We clean sludge from water basins at treatment and process plants, and our customers no longer want to drain them or send divers in. We need a tracked underwater dredging robot with an arm that loosens the sludge and sends it ashore, run by an operator on the bank.

1. Build 20 a year. The first units must be at work on customers' sites this season, so bought components should be catalogue types, and cutting edges must be changed at the basin with hand tools.
2. One crane hook lowers it in and lifts it out. Mass with all fluids: at most 2.2 t.
3. Parked for transport, it fits in 4.0 m length, 1.3 m width and 2.1 m height.
4. It works in gritty water down to 10 m, with electrics to IP68.
5. Coated basin floors: mean ground pressure at most 50 kPa, travel at 10 m/min or more.
6. The head reaches the floor 2.7 m in front of the tracks. From one stand it clears a strip at least 2.0 m wide, so that the robot can drive on into cleaned floor.
7. The head cuts with 450 N m, takes 2,500 N from the side and carries a further 50 kg at its tip.
8. At full reach under water, with that 50 kg, it must not tip on a floor that slopes 5 degrees.
9. It delivers 40 m³/h of thin sludge against 10 m of head into our shore hose, which has a DN80 cam-lock coupling.
10. The tether brings 380 V three-phase behind a 40 A breaker, RS-485 and a two-channel stop loop. Installed power is 15.5 kW. On a stop, everything halts and the arm stays where it is.
11. The maker is a steel fabrication and machine shop. It has drilling and welding jigs, and will not pay for dies, moulds or casting patterns.

**Design reasoning**

**What the sludge and the floor ask**

Cutting sets the side force. With 450 N m on an outer tooth, whose point runs at about 290 mm, the push back is 450/0.29 = 1,550 N; on an inner one, at 200 mm, it is 2,250 N. The arm must feed the head sideways against that, and the structure must take 2,500 N. Water takes weight off the carrier, so tipping is worse below the surface than in the yard.

**Tracks under a narrow body**

Four wheels with contacts of 230 x 100 mm would put 2.2 t on 0.092 m², or 235 kPa. Two rubber belts 230 wide, with 1,044 mm between end wheels, give 0.48 m². At about 1.88 t that is 38 kPa on average. The belts stand 1,120 mm wide overall.

Each travel drive gives 1,800 N m on a pitch radius of 160 mm, so 11.2 kN of pull. Turning on the spot at a friction of 0.6 asks about 0.6 x 18.5 kN x 1.044 m / 4 / 0.89 m = 3.3 kN per belt. At 77 deg/s the robot travels 13 m/min.

**An arm that folds, on a post that swings**

A straight arm would park 4.6 m long. Boom, stick and tilting head fold to about 3.4 m, and still put the crown's hub 3.0 m ahead of the boom's foot.

A slewing deck would have to turn the tank, power unit and tether with the arm. Steering with the tracks instead would scrub the coating at every sweep. So only a post swings, 45 degrees each way, on a kingpin in front of the deck. With the crown on the floor 1.7 m from that pin, the strip is 2 x 1.7 x sin 45° = 2.4 m wide.

**One sealed motor for every motion**

Electric drives would need a sealed motor and gearbox at every joint. Oil needs one 11 kW submersible motor, and its valves can lock the cylinders. A 25 ml pump at 1,450 rpm gives 36 L/min. The cutter takes 315 ml x 80 rpm = 25 L/min and the swing about 7, so both run together.

Forces below are at 16 MPa, before friction; load moments use estimated masses in air.

- Boom, 63/35 cylinder: 50 kN on a lever of 180 mm gives 9.0 kN m with the arm level, against 6.7. At the lowest end the lever is 131 mm: 6.5 against 5.4.
- Stick, 63/35: 34.5 kN on 127 mm at its worst end gives 4.4 kN m, against 2.6.
- Head tilt, 50/30: 20 kN on 53 mm gives 1.06 kN m, against about 0.7.
- Swing, 80/40: 60 kN on 130 mm straight ahead, but only 87 mm at one end, so 7.8 falls to 5.2 kN m.
- Cutter: the orbital motor drives the crown directly with 450 N m at 10.5 MPa.

**A boom that is twisted at every sweep**

At its mean torque, about 6.6 kN m after friction, the swing pushes the crown with 6.6/1.7 = 3.9 kN in the working pose, 1.57 m off the boom's line. That twists the boom with 6.1 kN m and reverses each sweep. The box has 8 mm sides and 6 mm back and belly. At its shallow end the shear is 6.1 kN m / (2 x 112 x 92 x 6 mm³), about 50 MPa. The same plates with one seam left open would see about 1,000 MPa. So every long seam is welded, the end caps are welded all round, and a baffle keeps the box square at the fork's root. The worst corners I estimate at 270 MPa, still to be tested. Reversed, that is a range of up to 2 x 270 = 540 MPa, which would soon crack a weld. So the boom's working life is missed: these corners must be thickened and worked out for fatigue; the added weight costs some margin on slopes.

**Pivots that keep grit out**

Main pins are 40 mm, of hardened 42CrMo4. Each is clamped in the inner member by a cross bolt and turns in two flanged bronze bushes with grease and seals. Cylinder pins are locked too, so only the cylinder's self-lubricating eye turns. Rollers, idlers and cutter shaft run in oil behind metal face seals.

**Where the slurry pump sits**

On the deck, the pump would draw through a hose along the whole arm. On the stick, it draws through a clear hose 270 to 470 mm long. That hose must follow the head's tilt, so it is a stretch hose on a steel helix, good for 0.06 MPa of vacuum. A relief valve in the head opens at 0.03 MPa when the mouth is blocked. The mouth lies flush in the can's floor inside the crown's sweep, behind a cross of 8 mm bars.

**Keeping water out and heat down**

Electrics and valves sit in two welded boxes with 8 mm walls. At 10 m a long wall sees about 0.5 x 0.1 MPa x (257/8)² = 50 MPa. The lids close metal to metal on 4 mm O-rings. The valve block closes a window in its box, so every pressure joint lies outside. A bladder keeps the oil tank at water pressure. A plate cooler hangs between the cross beams, where the water reaches it; on dry land it sheds little, so work there must be short.

**Balance and hoisting**

Five 25 mm plates, about 178 kg, are bolted behind the deck between the tracks. Four 2 t rings on the rack posts surround the estimated centre of gravity and lie above it. With 2 m slings on one hook the robot hangs up to about 3 degrees off level.

**Made by laser, saw and lathe**

Twenty a year pays for jigs and no dies. Most structure is S355: laser-cut plates, some bent or rolled, and sawn tube. Bosses for pins are turned, welded in, then bored in line, because welding pulls them. Sealing frames are faced and grooved after welding. Teeth are wear plate; slurry pipes are stainless 304. Belts, drives, cylinders, pumps, valves, bearings and seals are bought.

**Order of assembly and service**

Rollers and idlers are built and filled on the bench. With the idlers slid back, the belts are levered on and drawn tight by studs. The cooler goes in before the deck is lowered on and held from below by eight M16 screws. Counterweight, machinery and racks follow, then post, boom, stick and head, and last hoses and cables. The hoses hang in slack loops at each joint. Each tooth comes off with two M10 screws.

**Check against the brief**

Thicker boom corners aren't yet in the model below; they hold up its release, as do the reach in shallow water, the posts' strength for hoisting, the stretch hose's life and the buyer's answer on side load.

1. Catalogue components: mostly met; whether the stretch hose, the closed bell housing between motor and oil pump, the valve block with its sealing face, and the cylinders with strokes of 185, 280, 375 and 65 mm are stock items is still to be confirmed. Hand-changed teeth: met. Delivery this season: depends on these four points, on all that holds up the release and on the shop.
2. Mass: I budgeted 1,600 kg, and the pieces add up to about 1,880 kg with oil. Over my budget, under 2.2 t; to be weighed. One hook: if only two slings pull tight, each 2 t ring takes about 0.98 t. The posts, their welds and their M8 foot screws must still be worked out for that, and the lift proof-loaded.
3. Parked size: met, about 3.4 x 1.15 x 1.9 m with hoses.
4. 10 m and IP68: to be tested.
5. Ground pressure: met, 38 kPa mean; in the working pose the front of the belts sees about twice that, and with the arm fully out over three times. Speed: met, 13 m/min.
6. Reach: met where the water covers the whole arm, 2.9 m with an outer tooth on the floor. In shallower water: missed. There the crown is held within 2.4 m of the kingpin, which lies 0.04 m behind the front of the tracks, so even an outer tooth gets no further than 2.4 - 0.04 + 0.29 = 2.65 m. In fact the head leans outward that far out, and the tooth on the floor lies at least 0.1 m behind the hub's end. So that limit must rise to about 2.7 + 0.04 + 0.1 = 2.84 m, once tipping there with a dry arm is worked out, with more counterweight if needed. Strip: met, 2.4 m.
7. Cutting torque: met, 450 N m. The 50 kg: met on paper at stick and tilt. At the boom's lowest end friction leaves only about a tenth in hand, on estimated masses, so that moment must be worked out again with weighed parts and the thicker corners. Side load: missed. Under water the belts resist slewing with about 0.6 x 14.5 kN x 0.53 m = 4.6 kN m, so 2,500 N at the crown in the working pose, 2.4 m from the robot's middle, would turn the whole robot. At the weak end of its swing the cylinder holds 2,500 N only to 5.2/2.5 = 2.1 m from the kingpin, and at full reach it barely matches one outer tooth and not an inner one. Ballast can't cure it: 2.5 x 2.4 / (0.6 x 0.53) = 18.9 kN under water takes about 510 kg more steel, or 2.4 t in all. I must ask the buyer whether 4.6/2.4 = 1.9 kN will do in the working pose, and 4.6/3.8 = 1.2 kN at full reach. At full torque an inner tooth pushes back with more than either, and an outer one with more than the second, so there the robot would turn instead of cutting. Both limits assume a friction of 0.6; sludge on a coated floor may well give less, so the belts' grip on it must be measured before I ask.
8. Slope: estimated to tip at 8 degrees; to be tested.
9. Slurry: the pump is rated 50 m³/h at 12 m; with sludge and a long hose, to be tested. Coupling: met.
10. Power: met, 11 + 4 + 0.5 kW and about 32 A when running. The motors start directly on the line, so whether the 40 A breaker holds then is to be tested. RS-485: wired from the tether to the control board, not yet tried. Stop: motors drop out, valves lock the cylinders and track brakes close; to be tested.
11. No dies, moulds or patterns: met.

Two hazards stay open. The stretch hose is thin and will wear in grit, the price of a tilting head; its life there must be measured before release, and a thicker hose found if that is too short. And when the robot wades with its body under water and its arm dry, it would tip on level ground at full reach with the 50 kg, so the controller must limit the reach. Slope and joint angles alone can't tell it a dry arm from a wet one, so a depth sensor is screwed into the deck and set to zero on the bank before each dive. Full reach stays barred until the water covers the whole arm. Before that the controller holds the crown within 2.4 m of the kingpin, where the robot, with its arm dry and the 50 kg, is estimated to tip at 8.5 degrees; to be tested.

design.py (build123d, millimetres) builds the pieces and their assembly, and ends with product, the parts list, where each made piece names the folder of its shop programs. Its other words: bodies: what moves as one, the first standing still; joins: how the copies of a body hold; joints: a tree, each at 0 in the pose drawn; loops: pins that close a linkage; couples: gears, screws, belts and cables; rolls: how it runs on the floor; cables: drawn only; order: each copy with the way it comes from, and how far; show: about six seconds of the product at work; along: threaded on before the wire is fixed; digs: goes into the ground; yearly: how many are made in a year; spec: the ratings, loads, sizes and flows of such a product; drives: what moves each axis; tools: tool points with their payload. Part 1 of 6:

FILE: design.py
"""Tracked underwater dredging robot: a backhoe arm with a crown cutter and a slurry pump, on a rubber-tracked carrier.

Millimetres and degrees. x points forward, y to the robot's left, z up; the origin is on the floor between the tracks.
"""

import math
from collections import namedtuple

from build123d import *


# ---------------------------------------------------------------- sizes

# Fasteners
PITCH = {3: 0.5, 4: 0.7, 5: 0.8, 6: 1, 8: 1.25, 10: 1.5, 12: 1.75, 16: 2}
CLEAR = {3: 3.4, 4: 4.5, 5: 5.5, 6: 6.6, 8: 9, 10: 11, 12: 13.5, 16: 17.5}
CAP_HEAD = {3: 5.5, 4: 7, 5: 8.5, 6: 10, 8: 13, 10: 16, 12: 18, 16: 24}
HEX_HEAD = {8: (13, 5.3), 10: (16, 6.4), 12: (18, 7.5), 16: (24, 10)}
BUTTON_HEAD = {5: (9.5, 2.75)}
NUT_HIGH = 10.8  # ISO 4032 M12
OIL_PLUG = (8, 1, 8)  # DIN 906: thread, pitch, length
PRESS, K5, M5 = 0.04, 0.01, 0.02  # interference of a bearing cup, and of a shaft in a bearing
BUSH_PRESS, BUSH_SHRINK = 0.08, 0.07  # a bush is turned this much over size: pressing it in closes its bore to the nominal size
PLAY = 0.06  # of a pin in its bore
RUN_PLAY = 0.12  # of a pin that runs in bushes; its nickel takes 0.02, and 0.1 is left
SLIP = 0.4  # of a piece that is welded into a cut hole
KEY_PLAY = 0.04
RING_LEAD, RING_LEAD_ANGLE = 1.2, 20  # lead-in of a recess that is pushed over an O-ring, ISO 3601-2
EDGE_BREAK = 0.4  # on the cut edges of the large plates that a hand meets
DRAIN_D = 10  # in hollow sections
M5_THREAD, NIPPLE_THREAD, TRAY_THREAD, TIE_THREAD, WHEEL_THREAD, BRIDGE_THREAD = 12, 8, 11, 20, 28, 15  # depths of blind threads

# Rubber track, 230 x 72 x 43, and its sprocket
TRACK_Y, AXLE_Z = 445, 192
BELT_W, BELT_PITCH, BELT_LINKS = 230, 72, 43
BELT_IN, BELT_BACK = 158, 178  # radii round the end wheels: running face, foot of the tread
TREAD_LONG, TREAD_JOG = 46, 12
HORN_Y, HORN_W, HORN_H, HORN_LONG = 26, 20, 20, 36  # guide horns
POCKET_W, POCKET_LONG, POCKET_DEEP = 26, 40, 17  # for the sprocket's teeth
SPROCKET_TEETH, SPROCKET_T, SPROCKET_TIP = 14, 20, 173
TOOTH_ROOT_W, TOOTH_TIP_W, TOOTH_ROOT_R = 30, 16, 2
END_X = (BELT_LINKS - SPROCKET_TEETH) * BELT_PITCH / 4  # idler ahead of the middle, sprocket behind it

# Chassis
BEAM_W, BEAM_H, BEAM_WALL, BEAM_R = 120, 100, 8, 12
BEAM_FROM, BEAM_TO, BEAM_CAP_T = -335, 315, 6
CROSS_W, CROSS_H, CROSS_WALL, CROSS_R, CROSS_X = 100, 80, 10, 15, (-200, 80)
CROSS_LONG = 2 * TRACK_Y - BEAM_W
PAD_LONG, PAD_W, PAD_T, PAD_Y, PAD_BOLT_X, PAD_BOLT_Y = 180, 90, 16, 280, 70, -15
PAD_Z = AXLE_Z + CROSS_H / 2
DRIVE_PLATE_T, DRIVE_PLATE_R, DRIVE_PLATE_TO = 20, 125, CROSS_X[0] - CROSS_W / 2
DRIVE_GUSSET, DRIVE_GUSSET_T, DRIVE_GUSSET_Z = (175, 75), 12, 24
GUIDE_T, GUIDE_FROM, GUIDE_STEP, GUIDE_TO, GUIDE_UP, GUIDE_DOWN = 12, 245, 295, 590, 72, 88
GUIDE_SLOT_FROM, GUIDE_SLOT_W = 475, 25.6
GUIDE_WEB_T, GUIDE_WEB_SLOT, GUIDE_WEB_ROOT = 12, 36, 330
RIB_W, RIB_T, RIB_LONG, RIB_Z = 14, 12, 220, (56, -72)
BRIDGE_W, BRIDGE_H, BRIDGE_T, BRIDGE_BOLT, DRAW_LONG = 40, 130, 12, 45, 125
RING_X, RING_Z, RING_R, RING_ROD = (-185, 315), 196, 27, 14  # these rings lash it to a trailer; it is hoisted by those on the posts
ANCHOR_LONG, ANCHOR_W, ANCHOR_FROM, ANCHOR_TO, ANCHOR_T = 180, 110, 160, 285, 25  # the plate spreads the swing cylinder's pull along the cross beam

# Travel drive: spigot 140, 8 x M10 on 168; hub 204, 9 x M10 on 236
DRIVE_SPIGOT, DRIVE_PCD, DRIVE_SCREWS, DRIVE_FLANGE_D, DRIVE_FLANGE_T = 140, 168, 8, 200, 22
DRIVE_MOTOR_LONG, DRIVE_SPINDLE_D, DRIVE_SPINDLE_LONG, DRIVE_DRAIN = 125, 110, 110, 40
HUB_D, HUB_LONG, HUB_FLANGE_D, HUB_FLANGE_T, HUB_PCD, HUB_SCREWS = 204, 150, 264, 16, 236, 9
HUB_PLUGS = ((-42, 58), (52, -22), (38, -52))
SPROCKET_SEAT = (BEAM_W - SPROCKET_T) / 2  # from the drive plate

# Rollers, on 6204 bearings that run in oil behind metal face seals
LOWER_X, UPPER_X = (-270, -15, 240), (-200, 160)
WHEEL_D, WHEEL_FROM, WHEEL_TO, WHEEL_RECESS_D, WHEEL_SEAT = 104, 41, 86, 44, 72
CAP_T, CAP_PCD, CAP_SCREWS = 4, 84, 3
ROLLER_DROP = BELT_IN - WHEEL_D / 2
B6204, ROLLER_SEAL, WHEEL_RING, SPACER_D = (20, 47, 14), (31, 43, 19, 47), (20, 2), 27  # a face seal: bore, outside, width, seat
ROLLER_COLLAR_D, ROLLER_COLLAR = 26, 17
ROLLER_SEAL_Z = ROLLER_COLLAR + B6204[2] + ROLLER_SEAL[2] / 2
BLOCK_LONG, BLOCK_W, BLOCK_NOSE, BLOCK_EAR, BLOCK_BOLT_X, BLOCK_THROAT, BLOCK_PLUG_Y = 100, 80, 29, 14, 40, 41, 8
BLOCK_RISE = ROLLER_DROP - BEAM_H / 2

# Idler, on 32007 taper roller bearings with a KM7 nut, in oil behind metal face seals
IDLER_T, IDLER_HUB_D, IDLER_HUB_HALF, IDLER_THROAT, IDLER_PLUG_Z = 25, 92, 42, 53, 27
IDLER_TAPER, KM7, FACE_SEAL, SLEEVE_RING = (35, 62, 18, 14), (35, 52, 8), (60, 74, 21, 80), (25, 2)
IDLER_CUP, AXLE_HEAD_D, AXLE_END_D, AXLE_HALF, AXLE_THREAD, AXLE_FLOAT = 9, 46, 25, 82, 29, 0.3
SEAL_GAP = 0.5  # from a face seal's lapped face to each of its two housings
SEAL_GRIP = 0.09  # its rubber ring is squeezed by a fifth in the seat, and drawn only this much into it
IDLER_SEAL_Z = IDLER_HUB_HALF + SEAL_GAP
AXLE_CONE, AXLE_SHOULDER = IDLER_CUP + IDLER_TAPER[2], IDLER_SEAL_Z + FACE_SEAL[2] / 2
DRAW_Y = BEAM_W / 2 + GUIDE_T / 2

# Deck
DECK_FROM, DECK_TO, DECK_W, DECK_Z, DECK_T = -660, 620, 1120, 525, 20
DECK_TUBE, DECK_WALL, DECK_TUBE_R = 40, 3, 5
DECK_NOTCHES, NOTCH_LONG, NOTCH_DEEP = (-510, -280, 150, 400), 150, 10
DECK_SLOT, DECK_SLOT_SIZE, DECK_DRAIN_D = (-60, -110), (440, 90), 50  # way down for the hoses, and to the tank's drain
KEEL_Y, KEEL_T, KEEL_TAIL, KEEL_ARCH = 292, 20, 300, 420
FRONT_X, FRONT_T, FRONT_Z, FRONT_W = 560, 16, 150, 632
FRONT_RIB, FRONT_RIB_T, FRONT_RIB_Z = 100, 16, (170, 337)  # behind the swing plates
REAR_T, TOW_HOLE, TOW_Z = 25, 40, 200
WEIGHTS, WEIGHT_T, WEIGHT_TOP, WEIGHT_NOTCH, WEIGHT_BOLT_Y, WEIGHT_BOLT_Z = 5, 25, 460, (120, 100), 240, (215, 400)  # counterweight
FRONT_WINDOW, FRONT_WINDOW_SIZE = (-120, 252), (160, 130)
FRONT_PORTS, FRONT_PORT_SIZE, TILT_PORT, TILT_PORT_D = ((-195, 405), (195, 405)), (150, 100), (0, 425), 70
SWING_PLATE_T, SWING_PLATE_HALF = 16, 85
UNDER_DECK = DECK_Z - DECK_T

# Posts and rack
POST, POST_WALL, POST_R, POST_X, POST_Y = 50, 3, 5, (-40, 575), 510
FOOT, FOOT_T, FOOT_BOLT = 90, 10, 35
# Four slings of 2 m rise clear of everything from the posts' caps, which lie above the centre of gravity and round it in every pose of the arm
POST_CAP, POST_CAP_T, CAP_RIM, HOIST_AT = (103, 71), 15, 4, (45, 16)  # each ring folds down inside the rack
GUSSET_W, GUSSET_H, GUSSET_T = 20, 105, 6
RACK_FROM, RACK_TO, RACK_Z, RACK_IN = -680, 600, 1095, 60
BAR, BAR_WALL, BAR_R = 30, 3, 4
BAR_HOLES = (125, 195, 295)  # across a cross bar, from the robot's middle
HEAD_WAY = {8: 14, 10: 17}  # a screw's head passes one wall of a bar and bears on the other
HANGER_X, TIE_X, TIE_D = 330, (-590, 60, 480), 24
RACK_OUT = DECK_W / 2
POST_LONG = RACK_Z - BAR - POST_CAP_T - DECK_Z - FOOT_T
CROSS_BAR_LONG = RACK_OUT - RACK_IN - 2 * BAR

# Oil tank
TANK_X, TANK_Y, TANK_LONG, TANK_W, TANK_H = -395, -335, 470, 390, 360
TANK_T, TANK_BEND, TANK_END_T, TANK_FLOOR_T, TANK_EAR = 8, 12, 10, 12, 26
COVER_D, COVER_T, COVER_PCD, COVER_SCREWS, COVER_HOLE, COVER_RING_T = 340, 6, 300, 12, 260, 10
TANK_MANHOLE = COVER_HOLE - 16
GASKET_T, GASKET_FITTED = 2, 1.65
SOCKET_D, SOCKET_LONG, SOCKET_SPIGOT, SOCKET_THREAD, SOCKET_PITCH = 45, 14, 38, 26.4, 1.814  # G3/4
GAUGE_AT, FILLER_AT, FILTER_AT, BLADDER_AT, SUCTION_AT = (-145, 172), (-175, -50), (-115, 90), (90, 80), (-120, 60)
THERMOMETER_AT, TANK_DRAIN, TEE_AT, TEE_PORTS = (170, -100), (0, 115), (130, 270), (24, 48)
TANK_PLUGS, TANK_PLUG = [(s * 175, 25) for s in (-1, 1)], (22, 1.5)  # DIN 908: thread, pitch
TANK_BOLTS = [(sx * (TANK_LONG + TANK_EAR) / 2, sy * 110) for sx in (-1, 1) for sy in (-1, 1)]

# Oil cooler: a bank of hollow plates between the cross beams, where 300 mm of water covers it; its 0.8 m2 shed 5 kW at 35 K
COOLER_PLATES, COOLER_STEP, COOLER_PLATE, COOLER_DROP = 7, 25, (8, 440, 130), 74
COOLER_HEADER, COOLER_PORT, COOLER_EAR = (34, 30), (12, 190, 80), (40, 5)
COOLER_BOLT = ((CROSS_X[1] - CROSS_X[0]) / 2, 150)

# Sealed boxes, one for the electrics and one for the valves
BOX_LONG, BOX_W, BOX_H, BOX_T, BOX_BEND = 490, 275, 257, 8, 12  # the walls bear 15 m of water
BOX_FLOOR_T, BOX_EAR_X, BOX_EAR_W, BOX_BOLT = 8, 300, 125, (286, 40)
BOX_RIM, BOX_FLANGE_T, BOX_LID_T, BOX_SCREW_OUT = 27, 12, 8, 14
SEAL_CORD, CORD_GROOVE, LID_RING_OUT, VALVE_RING_OUT = 4, (5.4, 3.1), 8, 22  # O-rings, so far outside the openings; the faces close metal to metal
BOX_RIB_H, BOX_RIB_T, BOX_RIB_STEP, BOX_END_RIB = 95, 8, 86, 45
ELECTRICS_AT, VALVES_AT = (265, -385), (-80, 60)
STAND_H, STAND_T, STAND_W, STAND_TOP, STAND_FOOT, STAND_X = 200, 8, 160, 70, 60, 322
PORT_STEP, PORT_COLUMNS, PORT_Z, PORT_D, PORT_PITCH, ADAPTOR_LONG, ELBOW_OUT, FERRULE = 44, 8, (145, 185), 16.7, 1.337, 26, 44, 44  # G3/8
VALVE_WINDOW, VALVE_RIM, PORT_FRAME_T, VALVE_DEEP, VALVE_BOLT_STEP, VALVE_BOLT_OUT, COIL_D = (366, 76, 10), 30, 8, 110, 72, 11, 36
VALVE_GLAND, FLOAT_AT, TEST_AT = (-70, 45), (185, 80), (0, -25)  # the test valve stands between the racks
LARGE_GLANDS, SMALL_GLANDS = [(x, 70) for x in (-130, -75, 80, 150)], [*((x, 120) for x in range(-190, 220, 40)), (-10, 85)]
TRAY_LONG, TRAY_W, TRAY_T, TRAY_BOLT, TRAY_BOSS_D, TRAY_BOSS_H = 460, 236, 4, (218, 106), 20, 18
SUPPLY_AT, SUPPLY_SIZE, SUPPLY_BOLT = (-100, -56), (215, 115, 50), (75, 25)
BOARD_AT, BOARD_SIZE, BOARD_CORNER, BOARD_BOLT, STANDOFF_H = (-100, 60), (200, 100, 1.6), 3, (95, 45), 10
PLUG_ROW, CHANNEL_X, CHANNEL_STEP = 40, -76, 19  # on the board: a row of plugs along each long edge
PLUG_X = {"supply": 78, "relay": 58, "link": 29, "front camera": 2, "rear camera": -17, "swing": -35, "boom": -50, "stick": -65, "probe": -79}
INNER_ROW, INNER_X = 14, {"tilt": -87, "oil": -72, "slope": -55, "depth": -38, "float": 30}
MODULE_W, MODULE_LONG, MODULE_BOLT = 45, 96, 42  # breakers, contactors, relay and terminals
PROBE_AT, SLOPE_AT, SLOPE_BOLT = (25, 108), (212, -50), 22
CONTACTOR_AT, BREAKER_AT, RELAY_AT, TERMINALS_AT = ((60, -55), (115, -55)), ((150, 45), (200, 45)), (170, -55), (80, 45)
EARTH_AT, EARTH_BOSS_H, DECK_EARTH, LUG_THICK = (28, 10), 32, (551, -290), 1
DEPTH_AT, DEPTH_THREAD = (275, -145), (13.2, 1.337)  # on the deck; G1/4

# Power unit: 11 kW submersible motor and a group 2 gear pump
MOTOR_AT, MOTOR_D, MOTOR_LONG, MOTOR_RISE, MOTOR_FEET = (-180, 350), 250, 470, 150, ((-380, -130), 130)
MOTOR_SPIGOT, MOTOR_PCD, MOTOR_SHAFT, MOTOR_SHAFT_LONG, MOTOR_KEY = 130, 165, 38, 60, (10, 22)
BELL_D, BELL_LONG, BELL_FLANGE_D, BELL_FLANGE_T, BELL_BORE, BELL_END_T = 140, 125, 190, 14, 122, 24
BELL_RING, BELL_RECESS_D, BELL_THREAD = (130, 2.5), 136.5, 16  # an O-ring round each spigot and blind threads keep the water from the coupling
OIL_PUMP_SIZE, OIL_PUMP_SPIGOT, OIL_PUMP_PCD, OIL_PUMP_SHAFT = (90, 110, 115), 82.55, 106.4, 19  # SAE A
OIL_PORT_Z, OIL_PORT_OUT = BELL_LONG + 70, 65
COUPLING_D, COUPLING_FROM, COUPLING_TO, COUPLING_SCREW_Z = 80, 12, 112, 32

# Slurry line on the body, DN80
PIPE_D, PIPE_WALL, PIPE_BEND, PIPE_ANGLE, PIPE_LEGS, PIPE_AT = 89, 3, 180, 45, (135, 135), (400, -160, 950)
HANGER_W, HANGER_T, HANGER_TOP, HANGER_DROP = 120, 8, 50, 180
CAMLOCK_D, CAMLOCK_LONG, CAMLOCK_SOCKET, HOSE_D, TAIL_LONG, CLAMP_AT, CLAMP_W = 104, 105, 30, 76, 45, 16, 20
HOSE_OUTSIDE, HOSE_GRIP, TAIL_COLLAR = 87, 0.4, 10  # a wire-helix hose has a wall of 5.5, and is a little tight on its tail
SERRATIONS, SERRATION = (19, 26, 33), (3, 0.8)  # grooves round a hose tail: places, width and depth
HOSE_BEND_R, HOSE_BEND_TURN = 95, 30
OUTLET_X, OUTLET_Y, OUTLET_T, OUTLET_BASE, OUTLET_H, OUTLET_W = -600, 30, 6, 120, 130, 300
OUTLET_RISE, OUTLET_BOLT_X, PLUG_AT, STOP_AT = 68, (-560, -505), (140, 48), (140, 100)
OUTLET_GUSSET_T, OUTLET_GUSSET_Y, GRIP_AT, GRIP_EAR, GRIP_HOLE = 8, 100, (-28, 56), 18, 14
HOOP_ROD, HOOP_W, HOOP_H, HOOP_BEND, HOOP_X = 10, 120, 122, 20, -532

# Main pivots: a 40 mm pin, locked in the inner member, turns in two flanged bushes
PIN_D, BOSS_D, BOSS_LONG, BUSH_D, BUSH_LONG, BUSH_FLANGE_D, BUSH_FLANGE_T, END_PLAY = 40, 90, 38, 48, 33, 64, 3, 0.5
BARREL_D, NIPPLE_Z, GREASE_HOLE, GREASE_GROOVE, DUST_SEAL = 70, 29, 3, (4, 1), (40, 48, 4)
ENCODER_T, ENCODER_PCD, ENCODER_SEAT, MAGNET = 14, 72, 8, (19.9, 8)
KING_HALF, FOOT_HALF, TIP_HALF = 75, 61.5, 58.5  # half lengths of the inner members
BUSH_GAP = BUSH_FLANGE_T + END_PLAY

# Cylinder pins and nose pin: a cross bolt through the boss under the head draws each tight, so that only the eye or the bushes turn on it
PIN_HEAD_T, PIN_HEAD_OVER, PULLER_THREAD = 5, 10, 24
LOCK_IN, LOCK_SEAT, LUG_BOSS_LONG = 14, (16, 1.5), 24  # the bolt lies so far from a boss's inner end, on a spot face
LONG_BOSS_TO, SHORT_BOSS_TO, BASE_BOSS_TO, ROD_BOSS_TO, NOSE_BOSS_TO = 83, 60, 58, 75, 95  # from the arm's middle
EYE_BOSS_D = {35: 56, 30: 48, 25: 40}

# Cylinders; the ends of their strokes are the stops of the joints
Ram = namedtuple("Ram", "bore rod stroke closed tube pin eye width")
SWING_RAM = Ram(80, 40, 185, 378, 95, 35, 64, 42)
BOOM_RAM = Ram(63, 35, 280, 528, 75, 35, 64, 35)
STICK_RAM = Ram(63, 35, 375, 607, 75, 35, 64, 35)
TILT_RAM = Ram(50, 30, 65, 288, 60, 25, 50, 30)
RAM_NECK, RAM_BASE, RAM_PISTON, RAM_NOSE, RAM_BLOCK = 34, 20, 35, 44, (56, 44, 26)
RAM_BLOCK_X = 120

# Swing post, about the kingpin's middle
KING_X, KING_Z = 670, 265
FOOT_PIN, RAM_PIN = (105, 150), (188, -10)  # boom foot and boom cylinder
CHEEK_T, CHEEK_BACK, CHEEK_HALF, FOOT_EAR, RAM_EAR = 15, -5, 65, 60, 50
WEB_T, WEB_TO, WEB_R = 15, 115, 52
WEB_Z = (8 - CHEEK_HALF, CHEEK_HALF - 4 - WEB_T)
POST_FRONT_X, POST_FRONT_T, POST_FRONT_HOLE, CHEEK_THROAT_R = 97, 10, 24, 20
LUG_T, LUG_R, SWING_EYE, SWING_Z, SWING_BASE_X = 16, 33, (5, -130), 240, 205
CHEEK_Y = FOOT_HALF + BUSH_GAP

# Boom, along the line from foot pin to tip pin
BOOM_LONG, BOOM_ANGLE, BOOM_W, BOOM_T, BOOM_FOOT_R = 1340, 62, 120, 6, 58
BOOM_SIDE_T, FORK_T = 8, 20
BOOM_BACK = ((25, 76), (552, 304), (1165, 104))
BOOM_BELLY = ((72, -39), (566, 148), (1205, -12))
BACK_BEND, BELLY_BEND, HOSE_HOLE, END_CAP_T = 150, 60, 56, 10
END_CAP_IN, BOOM_BAFFLE_IN = 14, (160, 87)  # from the ends of belly and back
KNEE_T, KNEE_TOP, KNEE_TOP_R, KNEE_LOW, KNEE_LOW_R = 10, (621, 357), 36, (668, 32), 52
KNEE_CORNERS = ((730, 115), (790, 226), (500, 290), (426, 214), (490, 84))
KNEE_WEB_AT, KNEE_WEB_H = 160, 40  # along the belly, from its bend
FORK_ROOT, FORK_R, FORK_SLOT = ((1075, 128), (1110, 70), (1050, 32)), 60, ((1171, 70), (1136, 39), 16)
GUIDE_LOOP_AT, GUIDE_LOOP_W, GUIDE_LOOP_H = (560, 195), 100, 75
SLURRY_LOOP_AT, SLURRY_LOOP_W, SLURRY_LOOP_H = (930, 119), 106, 120

# Stick, along its front face from the tip pin
STICK_ANGLE, STICK_W, STICK_T, STICK_PLATE_T, STICK_FRONT = 65, 110, 8, 6, 120
APEX, APEX_R, NOSE, NOSE_R = (-212, 82), 38, (1080, 85), 35
STICK_BACK = ((87, -53), (962, 12))
STICK_HEEL, STICK_THROAT = ((-160, 10), (-25, -52)), ((1000, 20), (1025, 58))
FRONT_FROM, FRONT_TO, BACK_FROM, BACK_TO, BAFFLE_AT, BAFFLE_H = -110, 1000, 160, 720, -116, 85
TILT_BASE = (760, 45)
NOSE_BARREL_D, NOSE_HALF, NOSE_PIN, NOSE_BUSH_D, NOSE_BUSH_LONG, NOSE_SEAL, NOSE_LOCK = 54, 59.5, 30, 38, 30, (30, 38, 4), 85
DOUBLER_T, DOUBLER_IN, DOUBLER_GAP, PLUG_WELD_W = 3, 4, 7, 7  # doublers end inside the side plate's edge, and clear of the welds of barrels and bosses
HEEL_END, NOSE_START, NOSE_HOLES, NOSE_HOLE_D = ((76, -49), (126, 24), (162, 116)), 865, ((908, 48), (954, 61)), 14
HEEL_SLOTS = [*[((-162 + 37 * k, 94), (-135 + 37 * k, 61)) for k in range(3)], ((-43, 96), (0, 96)), ((-28, 74), (30, 74)), ((48, 50), (70, 50))]

# Slurry pump on the stick
PUMP_RISE, PUMP_D, PUMP_FOOT, PUMP_LONG, PUMP_PCD, PUMP_INLET = 290, 195, 595, 600, 150, 88  # inlet G3
ELBOW_FLANGE_D, ELBOW_RISE, PUMP_ENTRIES = 140, 185, ((-40, -45), (15, -62))
VOLUTE_D, VOLUTE_H, PUMP_OUTLET, ELBOW_BEND, ELBOW_PCD = 270, 115, (27, 190, 60), 100, 116
BAND_AT, BAND_W, BAND_T, BAND_HALF, BAND_BOLT = 195, 70, 5, 144, (128, 17)
LINER_T, LINER_FITTED = 3, 2.5  # rubber under the band
SADDLE_T, SADDLE_FROM, SADDLE_TO, SADDLE_PAD_T, SADDLE_PAD_W = 10, 70, 222, 12, 46
BAND_FOOT, BAND_R = SADDLE_TO + SADDLE_PAD_T, PUMP_D / 2 + LINER_FITTED
SADDLE_CHEEK_T, SADDLE_SLOT = 6, (56, 14)
CRADLE_T, CRADLE_W, CRADLE_DEEP, CRADLE_FRONT, CRADLE_HOLE, CRADLE_CHEEK = 8, 146, 142, 405, 108, (100, 215)
CRADLE_WINDOW, CRADLE_BAY = (140, 118), (245, 104)  # the suction hose bows into the bay as the head tilts up
HOSE_GUIDE, HOSE_GUIDE_AT, HOSE_GUIDE_LEAN, GUIDE_HOSES = (60, 4, 6, 45), (730, 345), 20, ((-12, -10), (0, 12), (12, -10))  # side, wall, corner, length
PUMP_TAIL_COLLAR = (102, 15)

# Head, along the can's axis from the nose pin
HEAD_TILT, CAN_RISE, CAN_TOP = 5, 212, 45
CAN_D, CAN_T, CAN_LONG, CAN_FLOOR_T, CAN_LID_T = 325, 5, 385, 10, 6
CAN_PORT_Z, CAN_PORT_D, LID_SCREW_COUNT, LID_PCD = 275, 64, 6, 286
CAN_RING_T, CAN_RING_HOLE, CAN_RING_CHORD, CAN_RING_Z = 10, 250, -100, 231  # a ring backs each end of the forks' welds: 110 MPa at most there under the cutting load
HEAD_FORK_T, HEAD_FORK_Y, TILT_PIN, FORK_SCREWS = 12, 60, (5, -62), ((-50, -52), (-29, -29))
HEAD_FORK = ((-82, -60, 10), (-30, -92, 20), (34, -92, 20), (91, -55, 30), (197, -38, 35), (197, None), (55, None), (25, 42, 10), (-20, 42, 20), (-76, 10, 10))
HEAD_FORK_SLOT = (150, 12)
SUCTION_D, SUCTION_WALL, LID_PORT_X = 76, 3, -20
SUCTION_OUT, SUCTION_ANGLE, SUCTION_KNEE, SUCTION_PLAY, SCREEN_BAR = 106, 45, 200, 2, 8  # the mouth lies flush in the can's floor, beside the shaft
CAN_BORE = CAN_D - 2 * CAN_T

# The clear suction hose is a stretch hose on a steel helix, 560 long when drawn out and 140 when shut. Between the tilt cylinder's stroke ends
# its middle is 470 to 270 long, its outer side 530 at most and its inner side 185 at least.

# Vacuum relief valve, DN65 with DIN 11850 weld ends: when the mouth is blocked it feeds the pump with water from the can, which comes in through the lid
RELIEF_BORE, RELIEF_END_D, RELIEF_D, RELIEF_BODY, RELIEF_LONG, RELIEF_AT = 66, 70, 100, (52, 108), 120, 100
LID_INLETS, LID_INLET_D, LID_INLET_R, LID_INLET_STEP = 11, 20, 105, 18

# Cutter drive: SAE A orbital motor; 32009 bearings and a KM9 nut, in oil behind a metal face seal; heights from the can's floor
TAPER, KM9, COLLAR_RING = (45, 75, 20, 15.5), (45, 65, 10), (40, 2.5)
HOUSING_NOSE_D, HOUSING_FROM, HOUSING_D, HOUSING_TO, HOUSING_THROAT, HOUSING_PCD, HOUSING_COLLAR = 96, -139, 136, 30, 66, 116, 50
LOWER_CONE, UPPER_CONE, SHAFT_TOP, SHAFT_HEAD_D, SHAFT_BORE_DEEP, SHAFT_KEY_DEEP, CHIP_HOLE = -112, -46, 20, 60, 56, 48, 12
MOTOR_RING, RING_RECESS = (83, 2.5), (89.5, 1.9)
SAE_PILOT, SAE_PCD, SAE_SHAFT, SAE_KEY, SAE_FLANGE_T, ORBITAL_D, ORBITAL_LONG = 82.55, 106.4, 32, (10, 19.3), 14, 88, 171
CROWN_SEAT, CROWN_KEY, KEYWAY_DEEP, HUB_KEYWAY, CROWN_KEEPER_D, NUT_THREAD, SEAT_LEAD = 40, (12, 8, 63), 5, 23.3, 56, 41, 3
KEEPER_T, KEEPER_THREAD = 6, 24
CUTTER_SEAL_Z = HOUSING_FROM - SEAL_GAP
SHAFT_SHOULDER = CUTTER_SEAL_Z - FACE_SEAL[2] / 2

# Crown
CROWN_TURN, CROWN_ARMS, CROWN_RING, CROWN_RING_Z, CROWN_RING_T = 35, 4, (480, 316), -12, 8
ARM_T, ARM_CENTRE, ARM_IN, ARM_OUT = 16, -40, 158, 212
CROWN_HUB_D, CROWN_HUB, HUB_RECESS = 80, (-250, -160), (58, 16)  # the keeper and its bolt lie sunk in the hub
TOOTH_T, TOOTH_AT, TOOTH_LAND, TOOTH_BOLT = 12, (12, 47), 4, (184, 20)
TOOTH = ((164, 34), (250, 44), (292, 0))  # radius and half width: root, shoulder, point
TOOTH_SLOT = ((232, -12), (232, 12), 12)

# Lamps and cameras
LAMP_D, LAMP_LONG, CAMERA_D, CAMERA_LONG, LAMP_DROP = 76, 90, 56, 120, 52


# ---------------------------------------------------------------- ways to draw

UP, DOWN = (Align.CENTER, Align.CENTER, Align.MIN), (Align.CENTER, Align.CENTER, Align.MAX)
X, Y, Z = Vector(1, 0, 0), Vector(0, 1, 0), Vector(0, 0, 1)
SIDES = (-1, 1)  # right, left


def polar(radius, angle):
    return radius * math.cos(math.radians(angle)), radius * math.sin(math.radians(angle))


def circle_of(pcd, count, start=0):
    return [polar(pcd / 2, start + 360 * k / count) for k in range(count)]


def corners_of(x, y):
    return [(sx * x, sy * y) for sx in SIDES for sy in SIDES]


def frame(origin, z=Z, x=None):
    return Plane(origin, x_dir=x, z_dir=z).location


def outline(points):
    """The face inside corners (x, y), or (x, y, radius) where they are rounded."""
    spots, runs = [Vector(*p[:2]) for p in points], []
    for k, corner in enumerate(spots):
        radius = points[k][2] if len(points[k]) > 2 else 0
        back, on = (spots[k - 1] - corner).normalized(), (spots[(k + 1) % len(spots)] - corner).normalized()
        half = math.radians(back.get_angle(on)) / 2
        reach = radius / math.tan(half) if radius else 0
        runs.append((corner + back * reach, corner + (back + on).normalized() * (radius / math.sin(half) - radius) if radius else None, corner + on * reach))
    return closed(runs)


def wrap(circles):
    """The face that a band takes round circles (x, y, radius) and corners (x, y), anticlockwise."""
    rings = [(Vector(*c[:2]), c[2] if len(c) > 2 else 0) for c in circles]
    normals = []
    for (a, ra), (b, rb) in zip(rings, rings[1:] + rings[:1]):
        normals.append(math.degrees(math.atan2((b - a).Y, (b - a).X) - math.acos((ra - rb) / (b - a).length)))
    runs = []
    for (centre, radius), first, last in zip(rings, normals[-1:] + normals, normals):
        start, middle, end = (centre + Vector(*polar(radius, first + f * ((last - first) % 360))) for f in (0, 0.5, 1))
        runs.append((start, middle if radius else None, end))
    return closed(runs)


def closed(runs):
    """Joins arcs (start, middle, end) and corners (point, None, point) by straight lines into a face that looks up."""
    edges = []
    for (start, middle, end), following in zip(runs, runs[1:] + runs[:1]):
        if middle is not None:
            edges.append(Edge.make_three_point_arc(start, middle, end))
        if (following[0] - end).length > 1e-6:
            edges.append(Edge.make_line(end, following[0]))
    face = Face(Wire(edges))
    return face if face.normal_at().Z > 0 else -face


def rectangle(long, wide, radius=0, at=(0, 0)):
    return outline([(at[0] + sx * long / 2, at[1] + sy * wide / 2, radius) for sx, sy in ((-1, -1), (1, -1), (1, 1), (-1, 1))])


def grown(size, by):
    """Length, width and corner radius of a rectangle that lies so far outside another."""
    return size[0] + 2 * by, size[1] + 2 * by, size[2] + by


def disc(d, at=(0, 0)):
    return Face(Wire.make_circle(d / 2, Plane((*at, 0))))


def slot(start, end, wide):
    return wrap([(*start, wide / 2), (*end, wide / 2)])


def plate(shape, thick, holes=(), windows=()):
    """A flat piece on z = 0. holes: (diameter, places); windows: faces that are cut out."""
    with BuildPart() as flat:
        with BuildSketch():
            add(shape)
            for window in windows:
                add(window, mode=Mode.SUBTRACT)
            for d, places in holes:
                with Locations(*places):
                    Circle(d / 2, mode=Mode.SUBTRACT)
        extrude(amount=thick)
    return flat.part


def tube(wide, high, wall, radius, long):
    """A length of hollow section along z."""
    with BuildPart() as section:
        with BuildSketch():
            RectangleRounded(wide, high, radius)
            RectangleRounded(wide - 2 * wall, high - 2 * wall, radius - wall, mode=Mode.SUBTRACT)
        extrude(amount=long)
    return section.part


def turned(*profile):
    """A piece turned about z from corners (diameter, z), or (diameter, z, chamfer)."""
    spots, points = [Vector(p[0] / 2, p[1]) for p in profile], []
    for k, corner in enumerate(spots):
        beside = (spots[k - 1], spots[(k + 1) % len(spots)])
        points += [corner + (p - corner).normalized() * profile[k][2] for p in beside] if len(profile[k]) > 2 else [corner]
    with BuildPart() as round_piece:
        with BuildSketch(Plane.XZ):
            add(outline([(p.X, p.Y) for p in points]))
        revolve(axis=Axis.Z)
    return round_piece.part


def sleeve(bore, outside, start, end, edge=0.5):
    return turned((bore, start, edge), (outside, start, edge), (outside, end, edge), (bore, end, edge))


Fold = namedtuple("Fold", "path thick radii wide")  # sheet that lies to the left of its path in x-y; inner radii; width along z


def folded(fold):
    path = [Vector(*p) for p in fold.path]
    ways = [(b - a).normalized() for a, b in zip(path, path[1:])]
    near, far = [fold.path[0]], [tuple(path[0] + Z.cross(ways[0]) * fold.thick)[:2]]
    for corner, before, after, radius in zip(path[1:], ways, ways[1:], fold.radii):
        leftward = before.cross(after).Z > 0
        across = corner + Z.cross(before + after) * (fold.thick / (1 + before.dot(after)))
        near.append((corner.X, corner.Y, radius + fold.thick * leftward))
        far.append((across.X, across.Y, radius + fold.thick * (not leftward)))
    ends = [fold.path[-1], tuple(path[-1] + Z.cross(ways[-1]) * fold.thick)[:2]]
    with BuildPart() as sheet:
        with BuildSketch():
            add(outline(near + ends + far[::-1]))
        extrude(amount=fold.wide)
    return sheet.part


def bore(d, deep, places, way):
    """Holes from these places along a direction, in the part that is being built."""
    with Locations(*[frame(p, way) for p in places]):
        Cylinder(d / 2, deep, align=UP, mode=Mode.SUBTRACT)


def tap(d, deep, places, way):
    """Blind tapped holes: the thread, and the drilled hole that runs on under it."""
    bore(d, deep, places, way)
    bore(round(d - PITCH[d], 1), deep + 3 * PITCH[d], places, way)


def stud(d, long, places, way):
    """Round bosses from these places along a direction, on the part that is being built."""
    with Locations(*[frame(p, way) for p in places]):
        Cylinder(d / 2, long, align=UP)


def block(size, at, align=UP):
    with Locations(at):
        Box(*size, align=align)


def hexagon(flats, start, end):
    with BuildPart() as prism:
        with BuildSketch(Plane.XY.offset(start)):
            RegularPolygon(flats / 2, 6, major_radius=False)
        extrude(amount=end - start)
    return prism.part


def level(points, z):
    return [(x, y, z) for x, y in points]


def bent_rod(d, corners, radius, wall=0):
    """Rod or tube along corners in the x-z plane."""
    with BuildPart() as rod:
        with BuildLine(Plane.XZ) as way:
            FilletPolyline(*corners, radius=radius)
        start, second = (Vector(p[0], 0, p[1]) for p in corners[:2])
        with BuildSketch(Plane(start, z_dir=second - start)):
            Circle(d / 2)
            if wall:
                Circle(d / 2 - wall, mode=Mode.SUBTRACT)
        sweep(path=way.line)
    return rod.part


# ---------------------------------------------------------------- standard parts

def make_screw(standard, d, long):
    """Head on z = 0, shank along -z."""
    with BuildPart() as screw:
        Cylinder(d / 2, long, align=DOWN)
        if standard == "ISO4762":
            add(turned((0, 0), (CAP_HEAD[d], 0), (CAP_HEAD[d], d, d / 10), (0, d)))
            add(hexagon(0.8 * d, d / 2, d), mode=Mode.SUBTRACT)
        elif standard == "ISO4026":
            add(hexagon(d / 2, -d / 2, 0), mode=Mode.SUBTRACT)
        elif standard == "ISO4017":
            add(hexagon(HEX_HEAD[d][0], 0, HEX_HEAD[d][1]))
        elif standard == "ISO7380":
            across, high = BUTTON_HEAD[d]
            add(turned((0, 0), (across, 0), (across, 0.15 * high), (0.8 * across, 0.65 * high), (0.4 * across, high), (0, high)))
            add(hexagon(0.6 * d, 0.3 * high, high), mode=Mode.SUBTRACT)
    return screw.part


def make_wheel_bolt():
    """DIN 6921 M12 x 25."""
    with BuildPart() as bolt:
        add(turned((0, -25), (12, -25, 0.6), (12, 0), (26.6, 0), (26.6, 1.8), (16, 4), (0, 4)))
        add(hexagon(16, 4, 11.5))
    return bolt.part


def make_o_ring(size):
    return Torus(sum(size) / 2, size[1] / 2)


def make_cord_ring(size):
    """A large O-ring as it lies in its groove, under a face at z = 0."""
    with BuildPart() as ring:
        with BuildSketch(Plane.YZ):
            with Locations((size[1] / 2, -CORD_GROOVE[1] / 2)):
                Circle(SEAL_CORD / 2)
        sweep(path=rectangle(*size).outer_wire())
    return ring.part


def ring_recess(size):
    """Diameter and depth of the recess that squeezes an O-ring on its shaft by a fifth."""
    return size[0] + 1.6 * size[1], 1.3 * size[1]


def ring_seat(size, hole, mouth):
    """Corners of such a recess, from the bore out to its mouth at this z; the lead-in opens wider than the free ring."""
    recess, deep = ring_recess(size)
    return (hole, mouth + deep), (recess, mouth + deep), (recess, mouth + RING_LEAD), (recess + 2 * RING_LEAD * math.tan(math.radians(RING_LEAD_ANGLE)), mouth)


def make_oil_plug():
    """It seals in its taper thread, flush with z = 0."""
    d, _, long = OIL_PLUG
    with BuildPart() as plug_part:
        add(turned((0, -long), (d, -long, 0.6), (d, 0, 0.6), (0, 0)))
        add(hexagon(d / 2, -long / 2, 0), mode=Mode.SUBTRACT)
    return plug_part.part


def make_draw_screw():
    return turned((0, -DRAW_LONG), (12, -DRAW_LONG, 1), (12, 0, 1), (0, 0))


def make_draw_nut():
    with BuildPart() as nut:
        add(hexagon(HEX_HEAD[12][0], 0, NUT_HIGH))
        Cylinder(6, NUT_HIGH, align=UP, mode=Mode.SUBTRACT)
    return nut.part


def make_inner_ring(size):
    return sleeve(size[0], size[0] + 8.6, 0, size[2], 0.3)


def make_outer_ring(size):
    return sleeve(size[0] + 8.7, size[1], 0, size[2], 0.3)


def make_lip_seal(size):
    """Its closed back lies on z = 0, its lip on the pin."""
    shaft, outside, wide = size
    room, lip = outside - shaft, shaft - RUN_PLAY
    return turned((shaft + 0.2 * room, 0), (outside, 0, 0.4), (outside, wide, 0.4), (shaft + 0.72 * room, wide), (shaft + 0.72 * room, 0.3 * wide), (shaft + 0.3 * room, 0.3 * wide),
                  (shaft + 0.3 * room, 0.9 * wide), (lip, 0.75 * wide), (lip, 0.6 * wide))


def make_face_seal(size):
    """One of the two hard rings, with the rubber ring that presses it and holds it in its seat; its lapped face lies on z = 0."""
    hole, outside, wide, seat = size
    return turned((hole + 4, 0), (outside, 0), (outside, 2), (seat + SEAL_GRIP, 3.5), (seat + SEAL_GRIP, wide / 2, 0.8), (outside - 4, wide / 2), (hole, wide / 2 - 2), (hole, 2))


def make_taper_cup(size):
    """Its back lies on z = 0."""
    _, outside, _, wide = size
    return turned((outside - 10.9, 0), (outside, 0, 0.5), (outside, wide, 0.5), (outside - 2.9, wide))


def make_taper_cone(size):
    """With its rollers and cage"""
    hole, outside, high, wide = size
    return turned((hole, 0.5, 0.5), (outside - 15, 0.5), (outside - 10.3, 1.5), (outside - 3.1, wide), (outside - 7, high - 2), (hole + 13, high - 2), (hole + 13, high), (hole, high, 0.5))


def make_lock_nut(size):
    thread, outside, high = size
    with BuildPart() as nut:
        add(turned((thread, 0), (outside - 9, 0), (outside, 3), (outside, high, 0.5), (thread, high)))
        with PolarLocations(outside / 2, 4):
            Box(5, 6, high, align=UP, mode=Mode.SUBTRACT)
    return nut.part


def make_grease_nipple():
    """DIN 71412 A, M6."""
    with BuildPart() as nipple:
        add(turned((0, -5.5), (6, -5.5, 0.5), (6, 3), (4.5, 4), (4.5, 6), (6.5, 7.5), (4, 10.5), (0, 10.5)))
        add(hexagon(7, 0, 3))
    return nipple.part


def make_gland(thread, flats, high, cable):
    """Brass cable gland that screws into a tapped wall at z = 0."""
    with BuildPart() as gland:
        add(turned((cable, -8), (thread, -8, 0.5), (thread, 6), (0.85 * flats, 6), (0.85 * flats, high, 3), (cable, high)))
        for start, end in ((0, 6), (10, high - 6)):
            add(hexagon(flats, start, end))
        Cylinder(cable / 2, high, align=UP, mode=Mode.SUBTRACT)
    return gland.part


def make_large_gland():
    return make_gland(32, 36, 32, 21)


def make_small_gland():
    return make_gland(16, 20, 22, 9)


# ---------------------------------------------------------------- undercarriage

def belt_frame(run):
    """On the belt's centre line, so far along the pitch line from the top of the sprocket, forward; z points outward."""
    straight, turn = 2 * END_X, SPROCKET_TEETH * BELT_PITCH / 2
    half, run = divmod(run % (BELT_LINKS * BELT_PITCH), straight + turn)
    return Rot(0, 180 * half, 0) * Pos(min(run, straight) - END_X, 0, 0) * Rot(0, 180 * max(run - straight, 0) / turn, 0)


def make_rubber_track():
    """As fitted: a carcass with staggered tread bars outside, guide horns and tooth pockets inside."""
    links = [belt_frame(k * BELT_PITCH) for k in range(BELT_LINKS)]
    half, jog = TREAD_LONG / 2, TREAD_JOG
    with BuildPart() as bar:
        with BuildSketch(Plane.XY.offset(BELT_BACK - 4)):
            Polygon((-half, 2), (half, 2), (half, 45), (half - jog, 65), (half - jog, BELT_W / 2 + 5), (-half - jog, BELT_W / 2 + 5), (-half - jog, 65), (-half, 45), align=None)
        extrude(amount=AXLE_Z - BELT_BACK + 6, taper=12)
    with BuildPart() as horn:
        with BuildSketch(Plane.XY.offset(BELT_IN + 2)):
            Rectangle(HORN_LONG, HORN_W)
        extrude(amount=-HORN_H - 2, taper=10)
    with BuildPart() as crown:  # the tread falls off toward both edges
        for y, radius in ((-BELT_W / 2, AXLE_Z - 7), (25 - BELT_W / 2, AXLE_Z), (BELT_W / 2 - 25, AXLE_Z), (BELT_W / 2, AXLE_Z - 7)):
            with BuildSketch(Plane.XZ.offset(y)):
                SlotCenterToCenter(2 * END_X, 2 * radius)
        loft(ruled=True)
    with BuildPart() as belt:
        with BuildSketch(Plane.XZ):
            SlotCenterToCenter(2 * END_X, 2 * BELT_BACK)
            SlotCenterToCenter(2 * END_X, 2 * BELT_IN, mode=Mode.SUBTRACT)
        extrude(amount=BELT_W / 2 + 5, both=True)
        with Locations(*links, *[belt_frame((k + 0.5) * BELT_PITCH) * Rot(0, 0, 180) for k in range(BELT_LINKS)]):
            add(bar.part)
        add(crown.part, mode=Mode.INTERSECT)
        with Locations(*[belt_frame((k + 0.5) * BELT_PITCH) * Pos(0, s * HORN_Y, 0) for k in range(BELT_LINKS) for s in SIDES]):
            add(horn.part)
        with Locations(*[link * Pos(0, 0, BELT_IN - 4) for link in links]):
            Box(POCKET_LONG, POCKET_W, POCKET_DEEP + 4, align=UP, mode=Mode.SUBTRACT)
    return belt.part


ROLLER_HOLES = [(-way * Y, [(0, way * BEAM_H / 2, x + s * BLOCK_BOLT_X - BEAM_FROM) for x in rollers for s in SIDES]) for way, rollers in ((-1, LOWER_X), (1, UPPER_X))]
CAP_BOLTS = circle_of(CAP_PCD, CAP_SCREWS, 30)
COOLER_TAPS = [(0, CROSS_H / 2, CROSS_LONG / 2 + s * COOLER_BOLT[1]) for s in SIDES]


def make_side_beam():
    with BuildPart() as beam:
        add(tube(BEAM_W, BEAM_H, BEAM_WALL, BEAM_R, BEAM_TO - BEAM_FROM))
        for way, places in ROLLER_HOLES:
            bore(8, BEAM_WALL, places, way)
    return beam.part


def make_beam_cap():
    return plate(rectangle(BEAM_W - BEAM_WALL, BEAM_H - BEAM_WALL, BEAM_R - 4), BEAM_CAP_T, [(DRAIN_D, [(0, 2 * BEAM_WALL - BEAM_H / 2 + 4)])])


def make_cross_beam():
    with BuildPart() as beam:
        add(tube(CROSS_W, CROSS_H, CROSS_WALL, CROSS_R, CROSS_LONG))
        bore(DRAIN_D, CROSS_WALL, [(0, -CROSS_H / 2, CROSS_LONG / 2)], Y)
        bore(6, CROSS_WALL, COOLER_TAPS, -Y)
    return beam.part


def make_chassis_pad():
    return plate(rectangle(PAD_LONG, PAD_W, 8), PAD_T, [(CLEAR[16], [(s * PAD_BOLT_X, PAD_BOLT_Y) for s in SIDES])])


def make_drive_plate():
    tail, half = DRIVE_PLATE_TO + END_X, BEAM_H / 2 - BEAM_R
    return plate(wrap([(0, 0, DRIVE_PLATE_R), (tail, -half), (tail, half)]), DRIVE_PLATE_T, [(DRIVE_SPIGOT + SLIP, [(0, 0)]), (CLEAR[10], circle_of(DRIVE_PCD, DRIVE_SCREWS, 22.5))])


def make_drive_gusset():
    """In the corner between the drive plate and the rear cross beam."""
    long, wide = DRIVE_GUSSET
    return plate(outline([(0, 0), (-long, 0), (-long, -8), (-8, -wide), (0, -wide)]), DRIVE_GUSSET_T)


BRIDGE_BOLTS = [(0, s * BRIDGE_BOLT) for s in SIDES]
GUIDE_TAPS = [(GUIDE_TO, z, GUIDE_T / 2) for _, z in BRIDGE_BOLTS]


def make_guide_plate():
    """About the axle's height; the idler's axle slides in the slot."""
    half, way = BEAM_H / 2 - BEAM_R, GUIDE_SLOT_W / 2
    with BuildPart() as guide:
        add(plate(outline([(GUIDE_FROM, -half, 6), (GUIDE_STEP, -half, 6), (GUIDE_STEP, -GUIDE_DOWN, 6), (GUIDE_TO, -GUIDE_DOWN, 10), (GUIDE_TO, -way, 2), (GUIDE_SLOT_FROM, -way, way),
                           (GUIDE_SLOT_FROM, way, way), (GUIDE_TO, way, 2), (GUIDE_TO, GUIDE_UP, 10), (GUIDE_FROM + 20, GUIDE_UP, 10), (GUIDE_FROM, half, 6)]), GUIDE_T))
        tap(6, BRIDGE_THREAD, GUIDE_TAPS, -X)
    return guide.part

def make_guide_web():
    """Over and under the beam's end it boxes in the two guide plates; the idler's disc runs in its slot."""
    half, way, end = BEAM_W / 2, GUIDE_WEB_SLOT / 2, GUIDE_TO - 10
    right = [(GUIDE_WEB_ROOT, -way, 8), (end, -way, 8), (end, -half), (GUIDE_STEP, -half)]
    return plate(outline(right + [(p[0], -p[1], *p[2:]) for p in right[::-1]]), GUIDE_WEB_T)


def make_guide_rib():
    return plate(rectangle(RIB_W, RIB_T), RIB_LONG)


def make_draw_bridge():
    return plate(rectangle(BRIDGE_W, BRIDGE_H, 10), BRIDGE_T, [(CLEAR[12], [(0, 0)]), (CLEAR[6], BRIDGE_BOLTS)])


def make_lifting_ring():
    """Weld-on saddle on z = 0 with its ring hanging along -y."""
    with BuildPart() as ring:
        block((34, 44, 26), (0, 0, 0))
        fillet(ring.edges().filter_by(Axis.X).group_by(Axis.Z)[-1], 12)
        with Locations((0, -RING_R, 13)):
            Torus(RING_R, RING_ROD / 2)
    return ring.part


def make_anchor_plate():
    return plate(rectangle(ANCHOR_LONG, ANCHOR_TO - ANCHOR_FROM, 8), ANCHOR_T)


def make_anchor_lug():
    root = CROSS_X[1] + CROSS_W / 2 + ANCHOR_T - SWING_BASE_X
    return plate(wrap([(0, 0, LUG_R), (root, ANCHOR_W / 2 - 8), (root, 8 - ANCHOR_W / 2)]), LUG_T, [(SWING_RAM.pin, [(0, 0)])])


def make_travel_motor():
    """The fixed part of the travel drive: its flange bears on the drive plate at z = 0."""
    with BuildPart() as motor:
        add(turned((0, -DRIVE_MOTOR_LONG), (DRIVE_SPIGOT - 6, -DRIVE_MOTOR_LONG, 8), (DRIVE_SPIGOT - 6, -DRIVE_PLATE_T), (DRIVE_SPIGOT, -DRIVE_PLATE_T, 1), (DRIVE_SPIGOT, 0), (DRIVE_FLANGE_D, 0, 1),
                   (DRIVE_FLANGE_D, DRIVE_FLANGE_T, 1), (DRIVE_SPINDLE_D, DRIVE_FLANGE_T), (DRIVE_SPINDLE_D, DRIVE_SPINDLE_LONG, 1), (0, DRIVE_SPINDLE_LONG)))
        bore(10, 18, level(circle_of(DRIVE_PCD, DRIVE_SCREWS, 22.5), 0), Z)
        stud(24, 14, [(s * 25, 0, -DRIVE_MOTOR_LONG) for s in SIDES], -Z)  # G1/2 ports
        stud(18, 14, [(0, s * DRIVE_DRAIN, -DRIVE_MOTOR_LONG) for s in SIDES], -Z)  # G1/4 case drains: the upper one takes the hose, the lower one stays plugged
    return motor.part


def make_travel_hub():
    """The turning part: planetary reducer, sprocket flange, and the cover with its oil plugs."""
    start = DRIVE_FLANGE_T + 0.1
    with BuildPart() as hub:
        add(turned((0, DRIVE_SPINDLE_LONG + 0.1), (DRIVE_SPINDLE_D + 0.1, DRIVE_SPINDLE_LONG + 0.1), (DRIVE_SPINDLE_D + 0.1, start), (HUB_D, start, 1), (HUB_D, SPROCKET_SEAT - HUB_FLANGE_T),
                   (HUB_FLANGE_D, SPROCKET_SEAT - HUB_FLANGE_T, 1), (HUB_FLANGE_D, SPROCKET_SEAT, 1), (HUB_D, SPROCKET_SEAT), (HUB_D, HUB_LONG - 10, 0.8), (HUB_D - 3, HUB_LONG - 9.5), (HUB_D, HUB_LONG - 9, 0.8),
                   (HUB_D, HUB_LONG, 3), (0, HUB_LONG)))
        bore(10, HUB_FLANGE_T, level(circle_of(HUB_PCD, HUB_SCREWS), SPROCKET_SEAT), -Z)
        stud(18, 3, level(HUB_PLUGS, HUB_LONG), Z)
        with Locations(*level(HUB_PLUGS, HUB_LONG)):
            add(hexagon(8, -2, 3), mode=Mode.SUBTRACT)
    return hub.part


def make_sprocket():
    root = math.sqrt(BELT_IN ** 2 - TOOTH_ROOT_W ** 2 / 4)
    with BuildPart() as sprocket:
        with BuildSketch() as teeth:
            Circle(BELT_IN)
            with PolarLocations(0, SPROCKET_TEETH, 90):
                add(outline([(root - 5, -TOOTH_ROOT_W / 2), (root, -TOOTH_ROOT_W / 2), (SPROCKET_TIP, -TOOTH_TIP_W / 2, 5), (SPROCKET_TIP, TOOTH_TIP_W / 2, 5), (root, TOOTH_ROOT_W / 2), (root - 5, TOOTH_ROOT_W / 2)]))
            fillet([v for v in teeth.vertices() if abs(Vector(v).length - BELT_IN) < 0.01 and (v.X, v.Y) != (BELT_IN, 0)], TOOTH_ROOT_R)
            Circle((HUB_D + SLIP) / 2, mode=Mode.SUBTRACT)
            with Locations(*circle_of(HUB_PCD, HUB_SCREWS)):
                Circle(CLEAR[10] / 2, mode=Mode.SUBTRACT)
        extrude(amount=SPROCKET_T)
    return sprocket.part


def make_roller_block():
    """The shaft runs along z; the ears bear on the side beam at +y. The round nose turns the belt's horns aside, and the oil goes in at the flank."""
    with BuildPart() as housing:
        with BuildSketch():
            Circle(BLOCK_NOSE)
            Rectangle(2 * BLOCK_NOSE, BLOCK_RISE, align=(Align.CENTER, Align.MIN))
            with Locations((0, BLOCK_RISE)):
                Rectangle(BLOCK_LONG, BLOCK_EAR, align=(Align.CENTER, Align.MAX))
            Circle(BLOCK_THROAT / 2, mode=Mode.SUBTRACT)
        extrude(amount=BLOCK_W / 2, both=True)
        for s in SIDES:
            bore(B6204[1], BLOCK_W, [(0, 0, s * ROLLER_COLLAR)], s * Z)
        bore(CLEAR[8], BLOCK_EAR, [(s * BLOCK_BOLT_X, BLOCK_RISE, 0) for s in SIDES], -Y)
        bore(OIL_PLUG[0], BLOCK_NOSE, [(BLOCK_NOSE, BLOCK_PLUG_Y, 0)], -X)
    return housing.part


def make_roller_shaft():
    seat, end = B6204[0] + K5, WHEEL_SEAT - 0.5
    with BuildPart() as shaft:
        add(turned((0, -end), (seat, -end, 1), (seat, -ROLLER_COLLAR), (ROLLER_COLLAR_D, -ROLLER_COLLAR, 0.5), (ROLLER_COLLAR_D, ROLLER_COLLAR, 0.5), (seat, ROLLER_COLLAR), (seat, end, 1), (0, end)))
        for s in SIDES:
            tap(12, WHEEL_THREAD, [(0, 0, s * end)], -s * Z)
    return shaft.part


WHEEL_FLOOR = ROLLER_SEAL_Z + ROLLER_SEAL[2] / 2


def make_roller_spacer():
    return sleeve(B6204[0] + 2 * PLAY, SPACER_D, ROLLER_COLLAR + B6204[2], WHEEL_FLOOR)
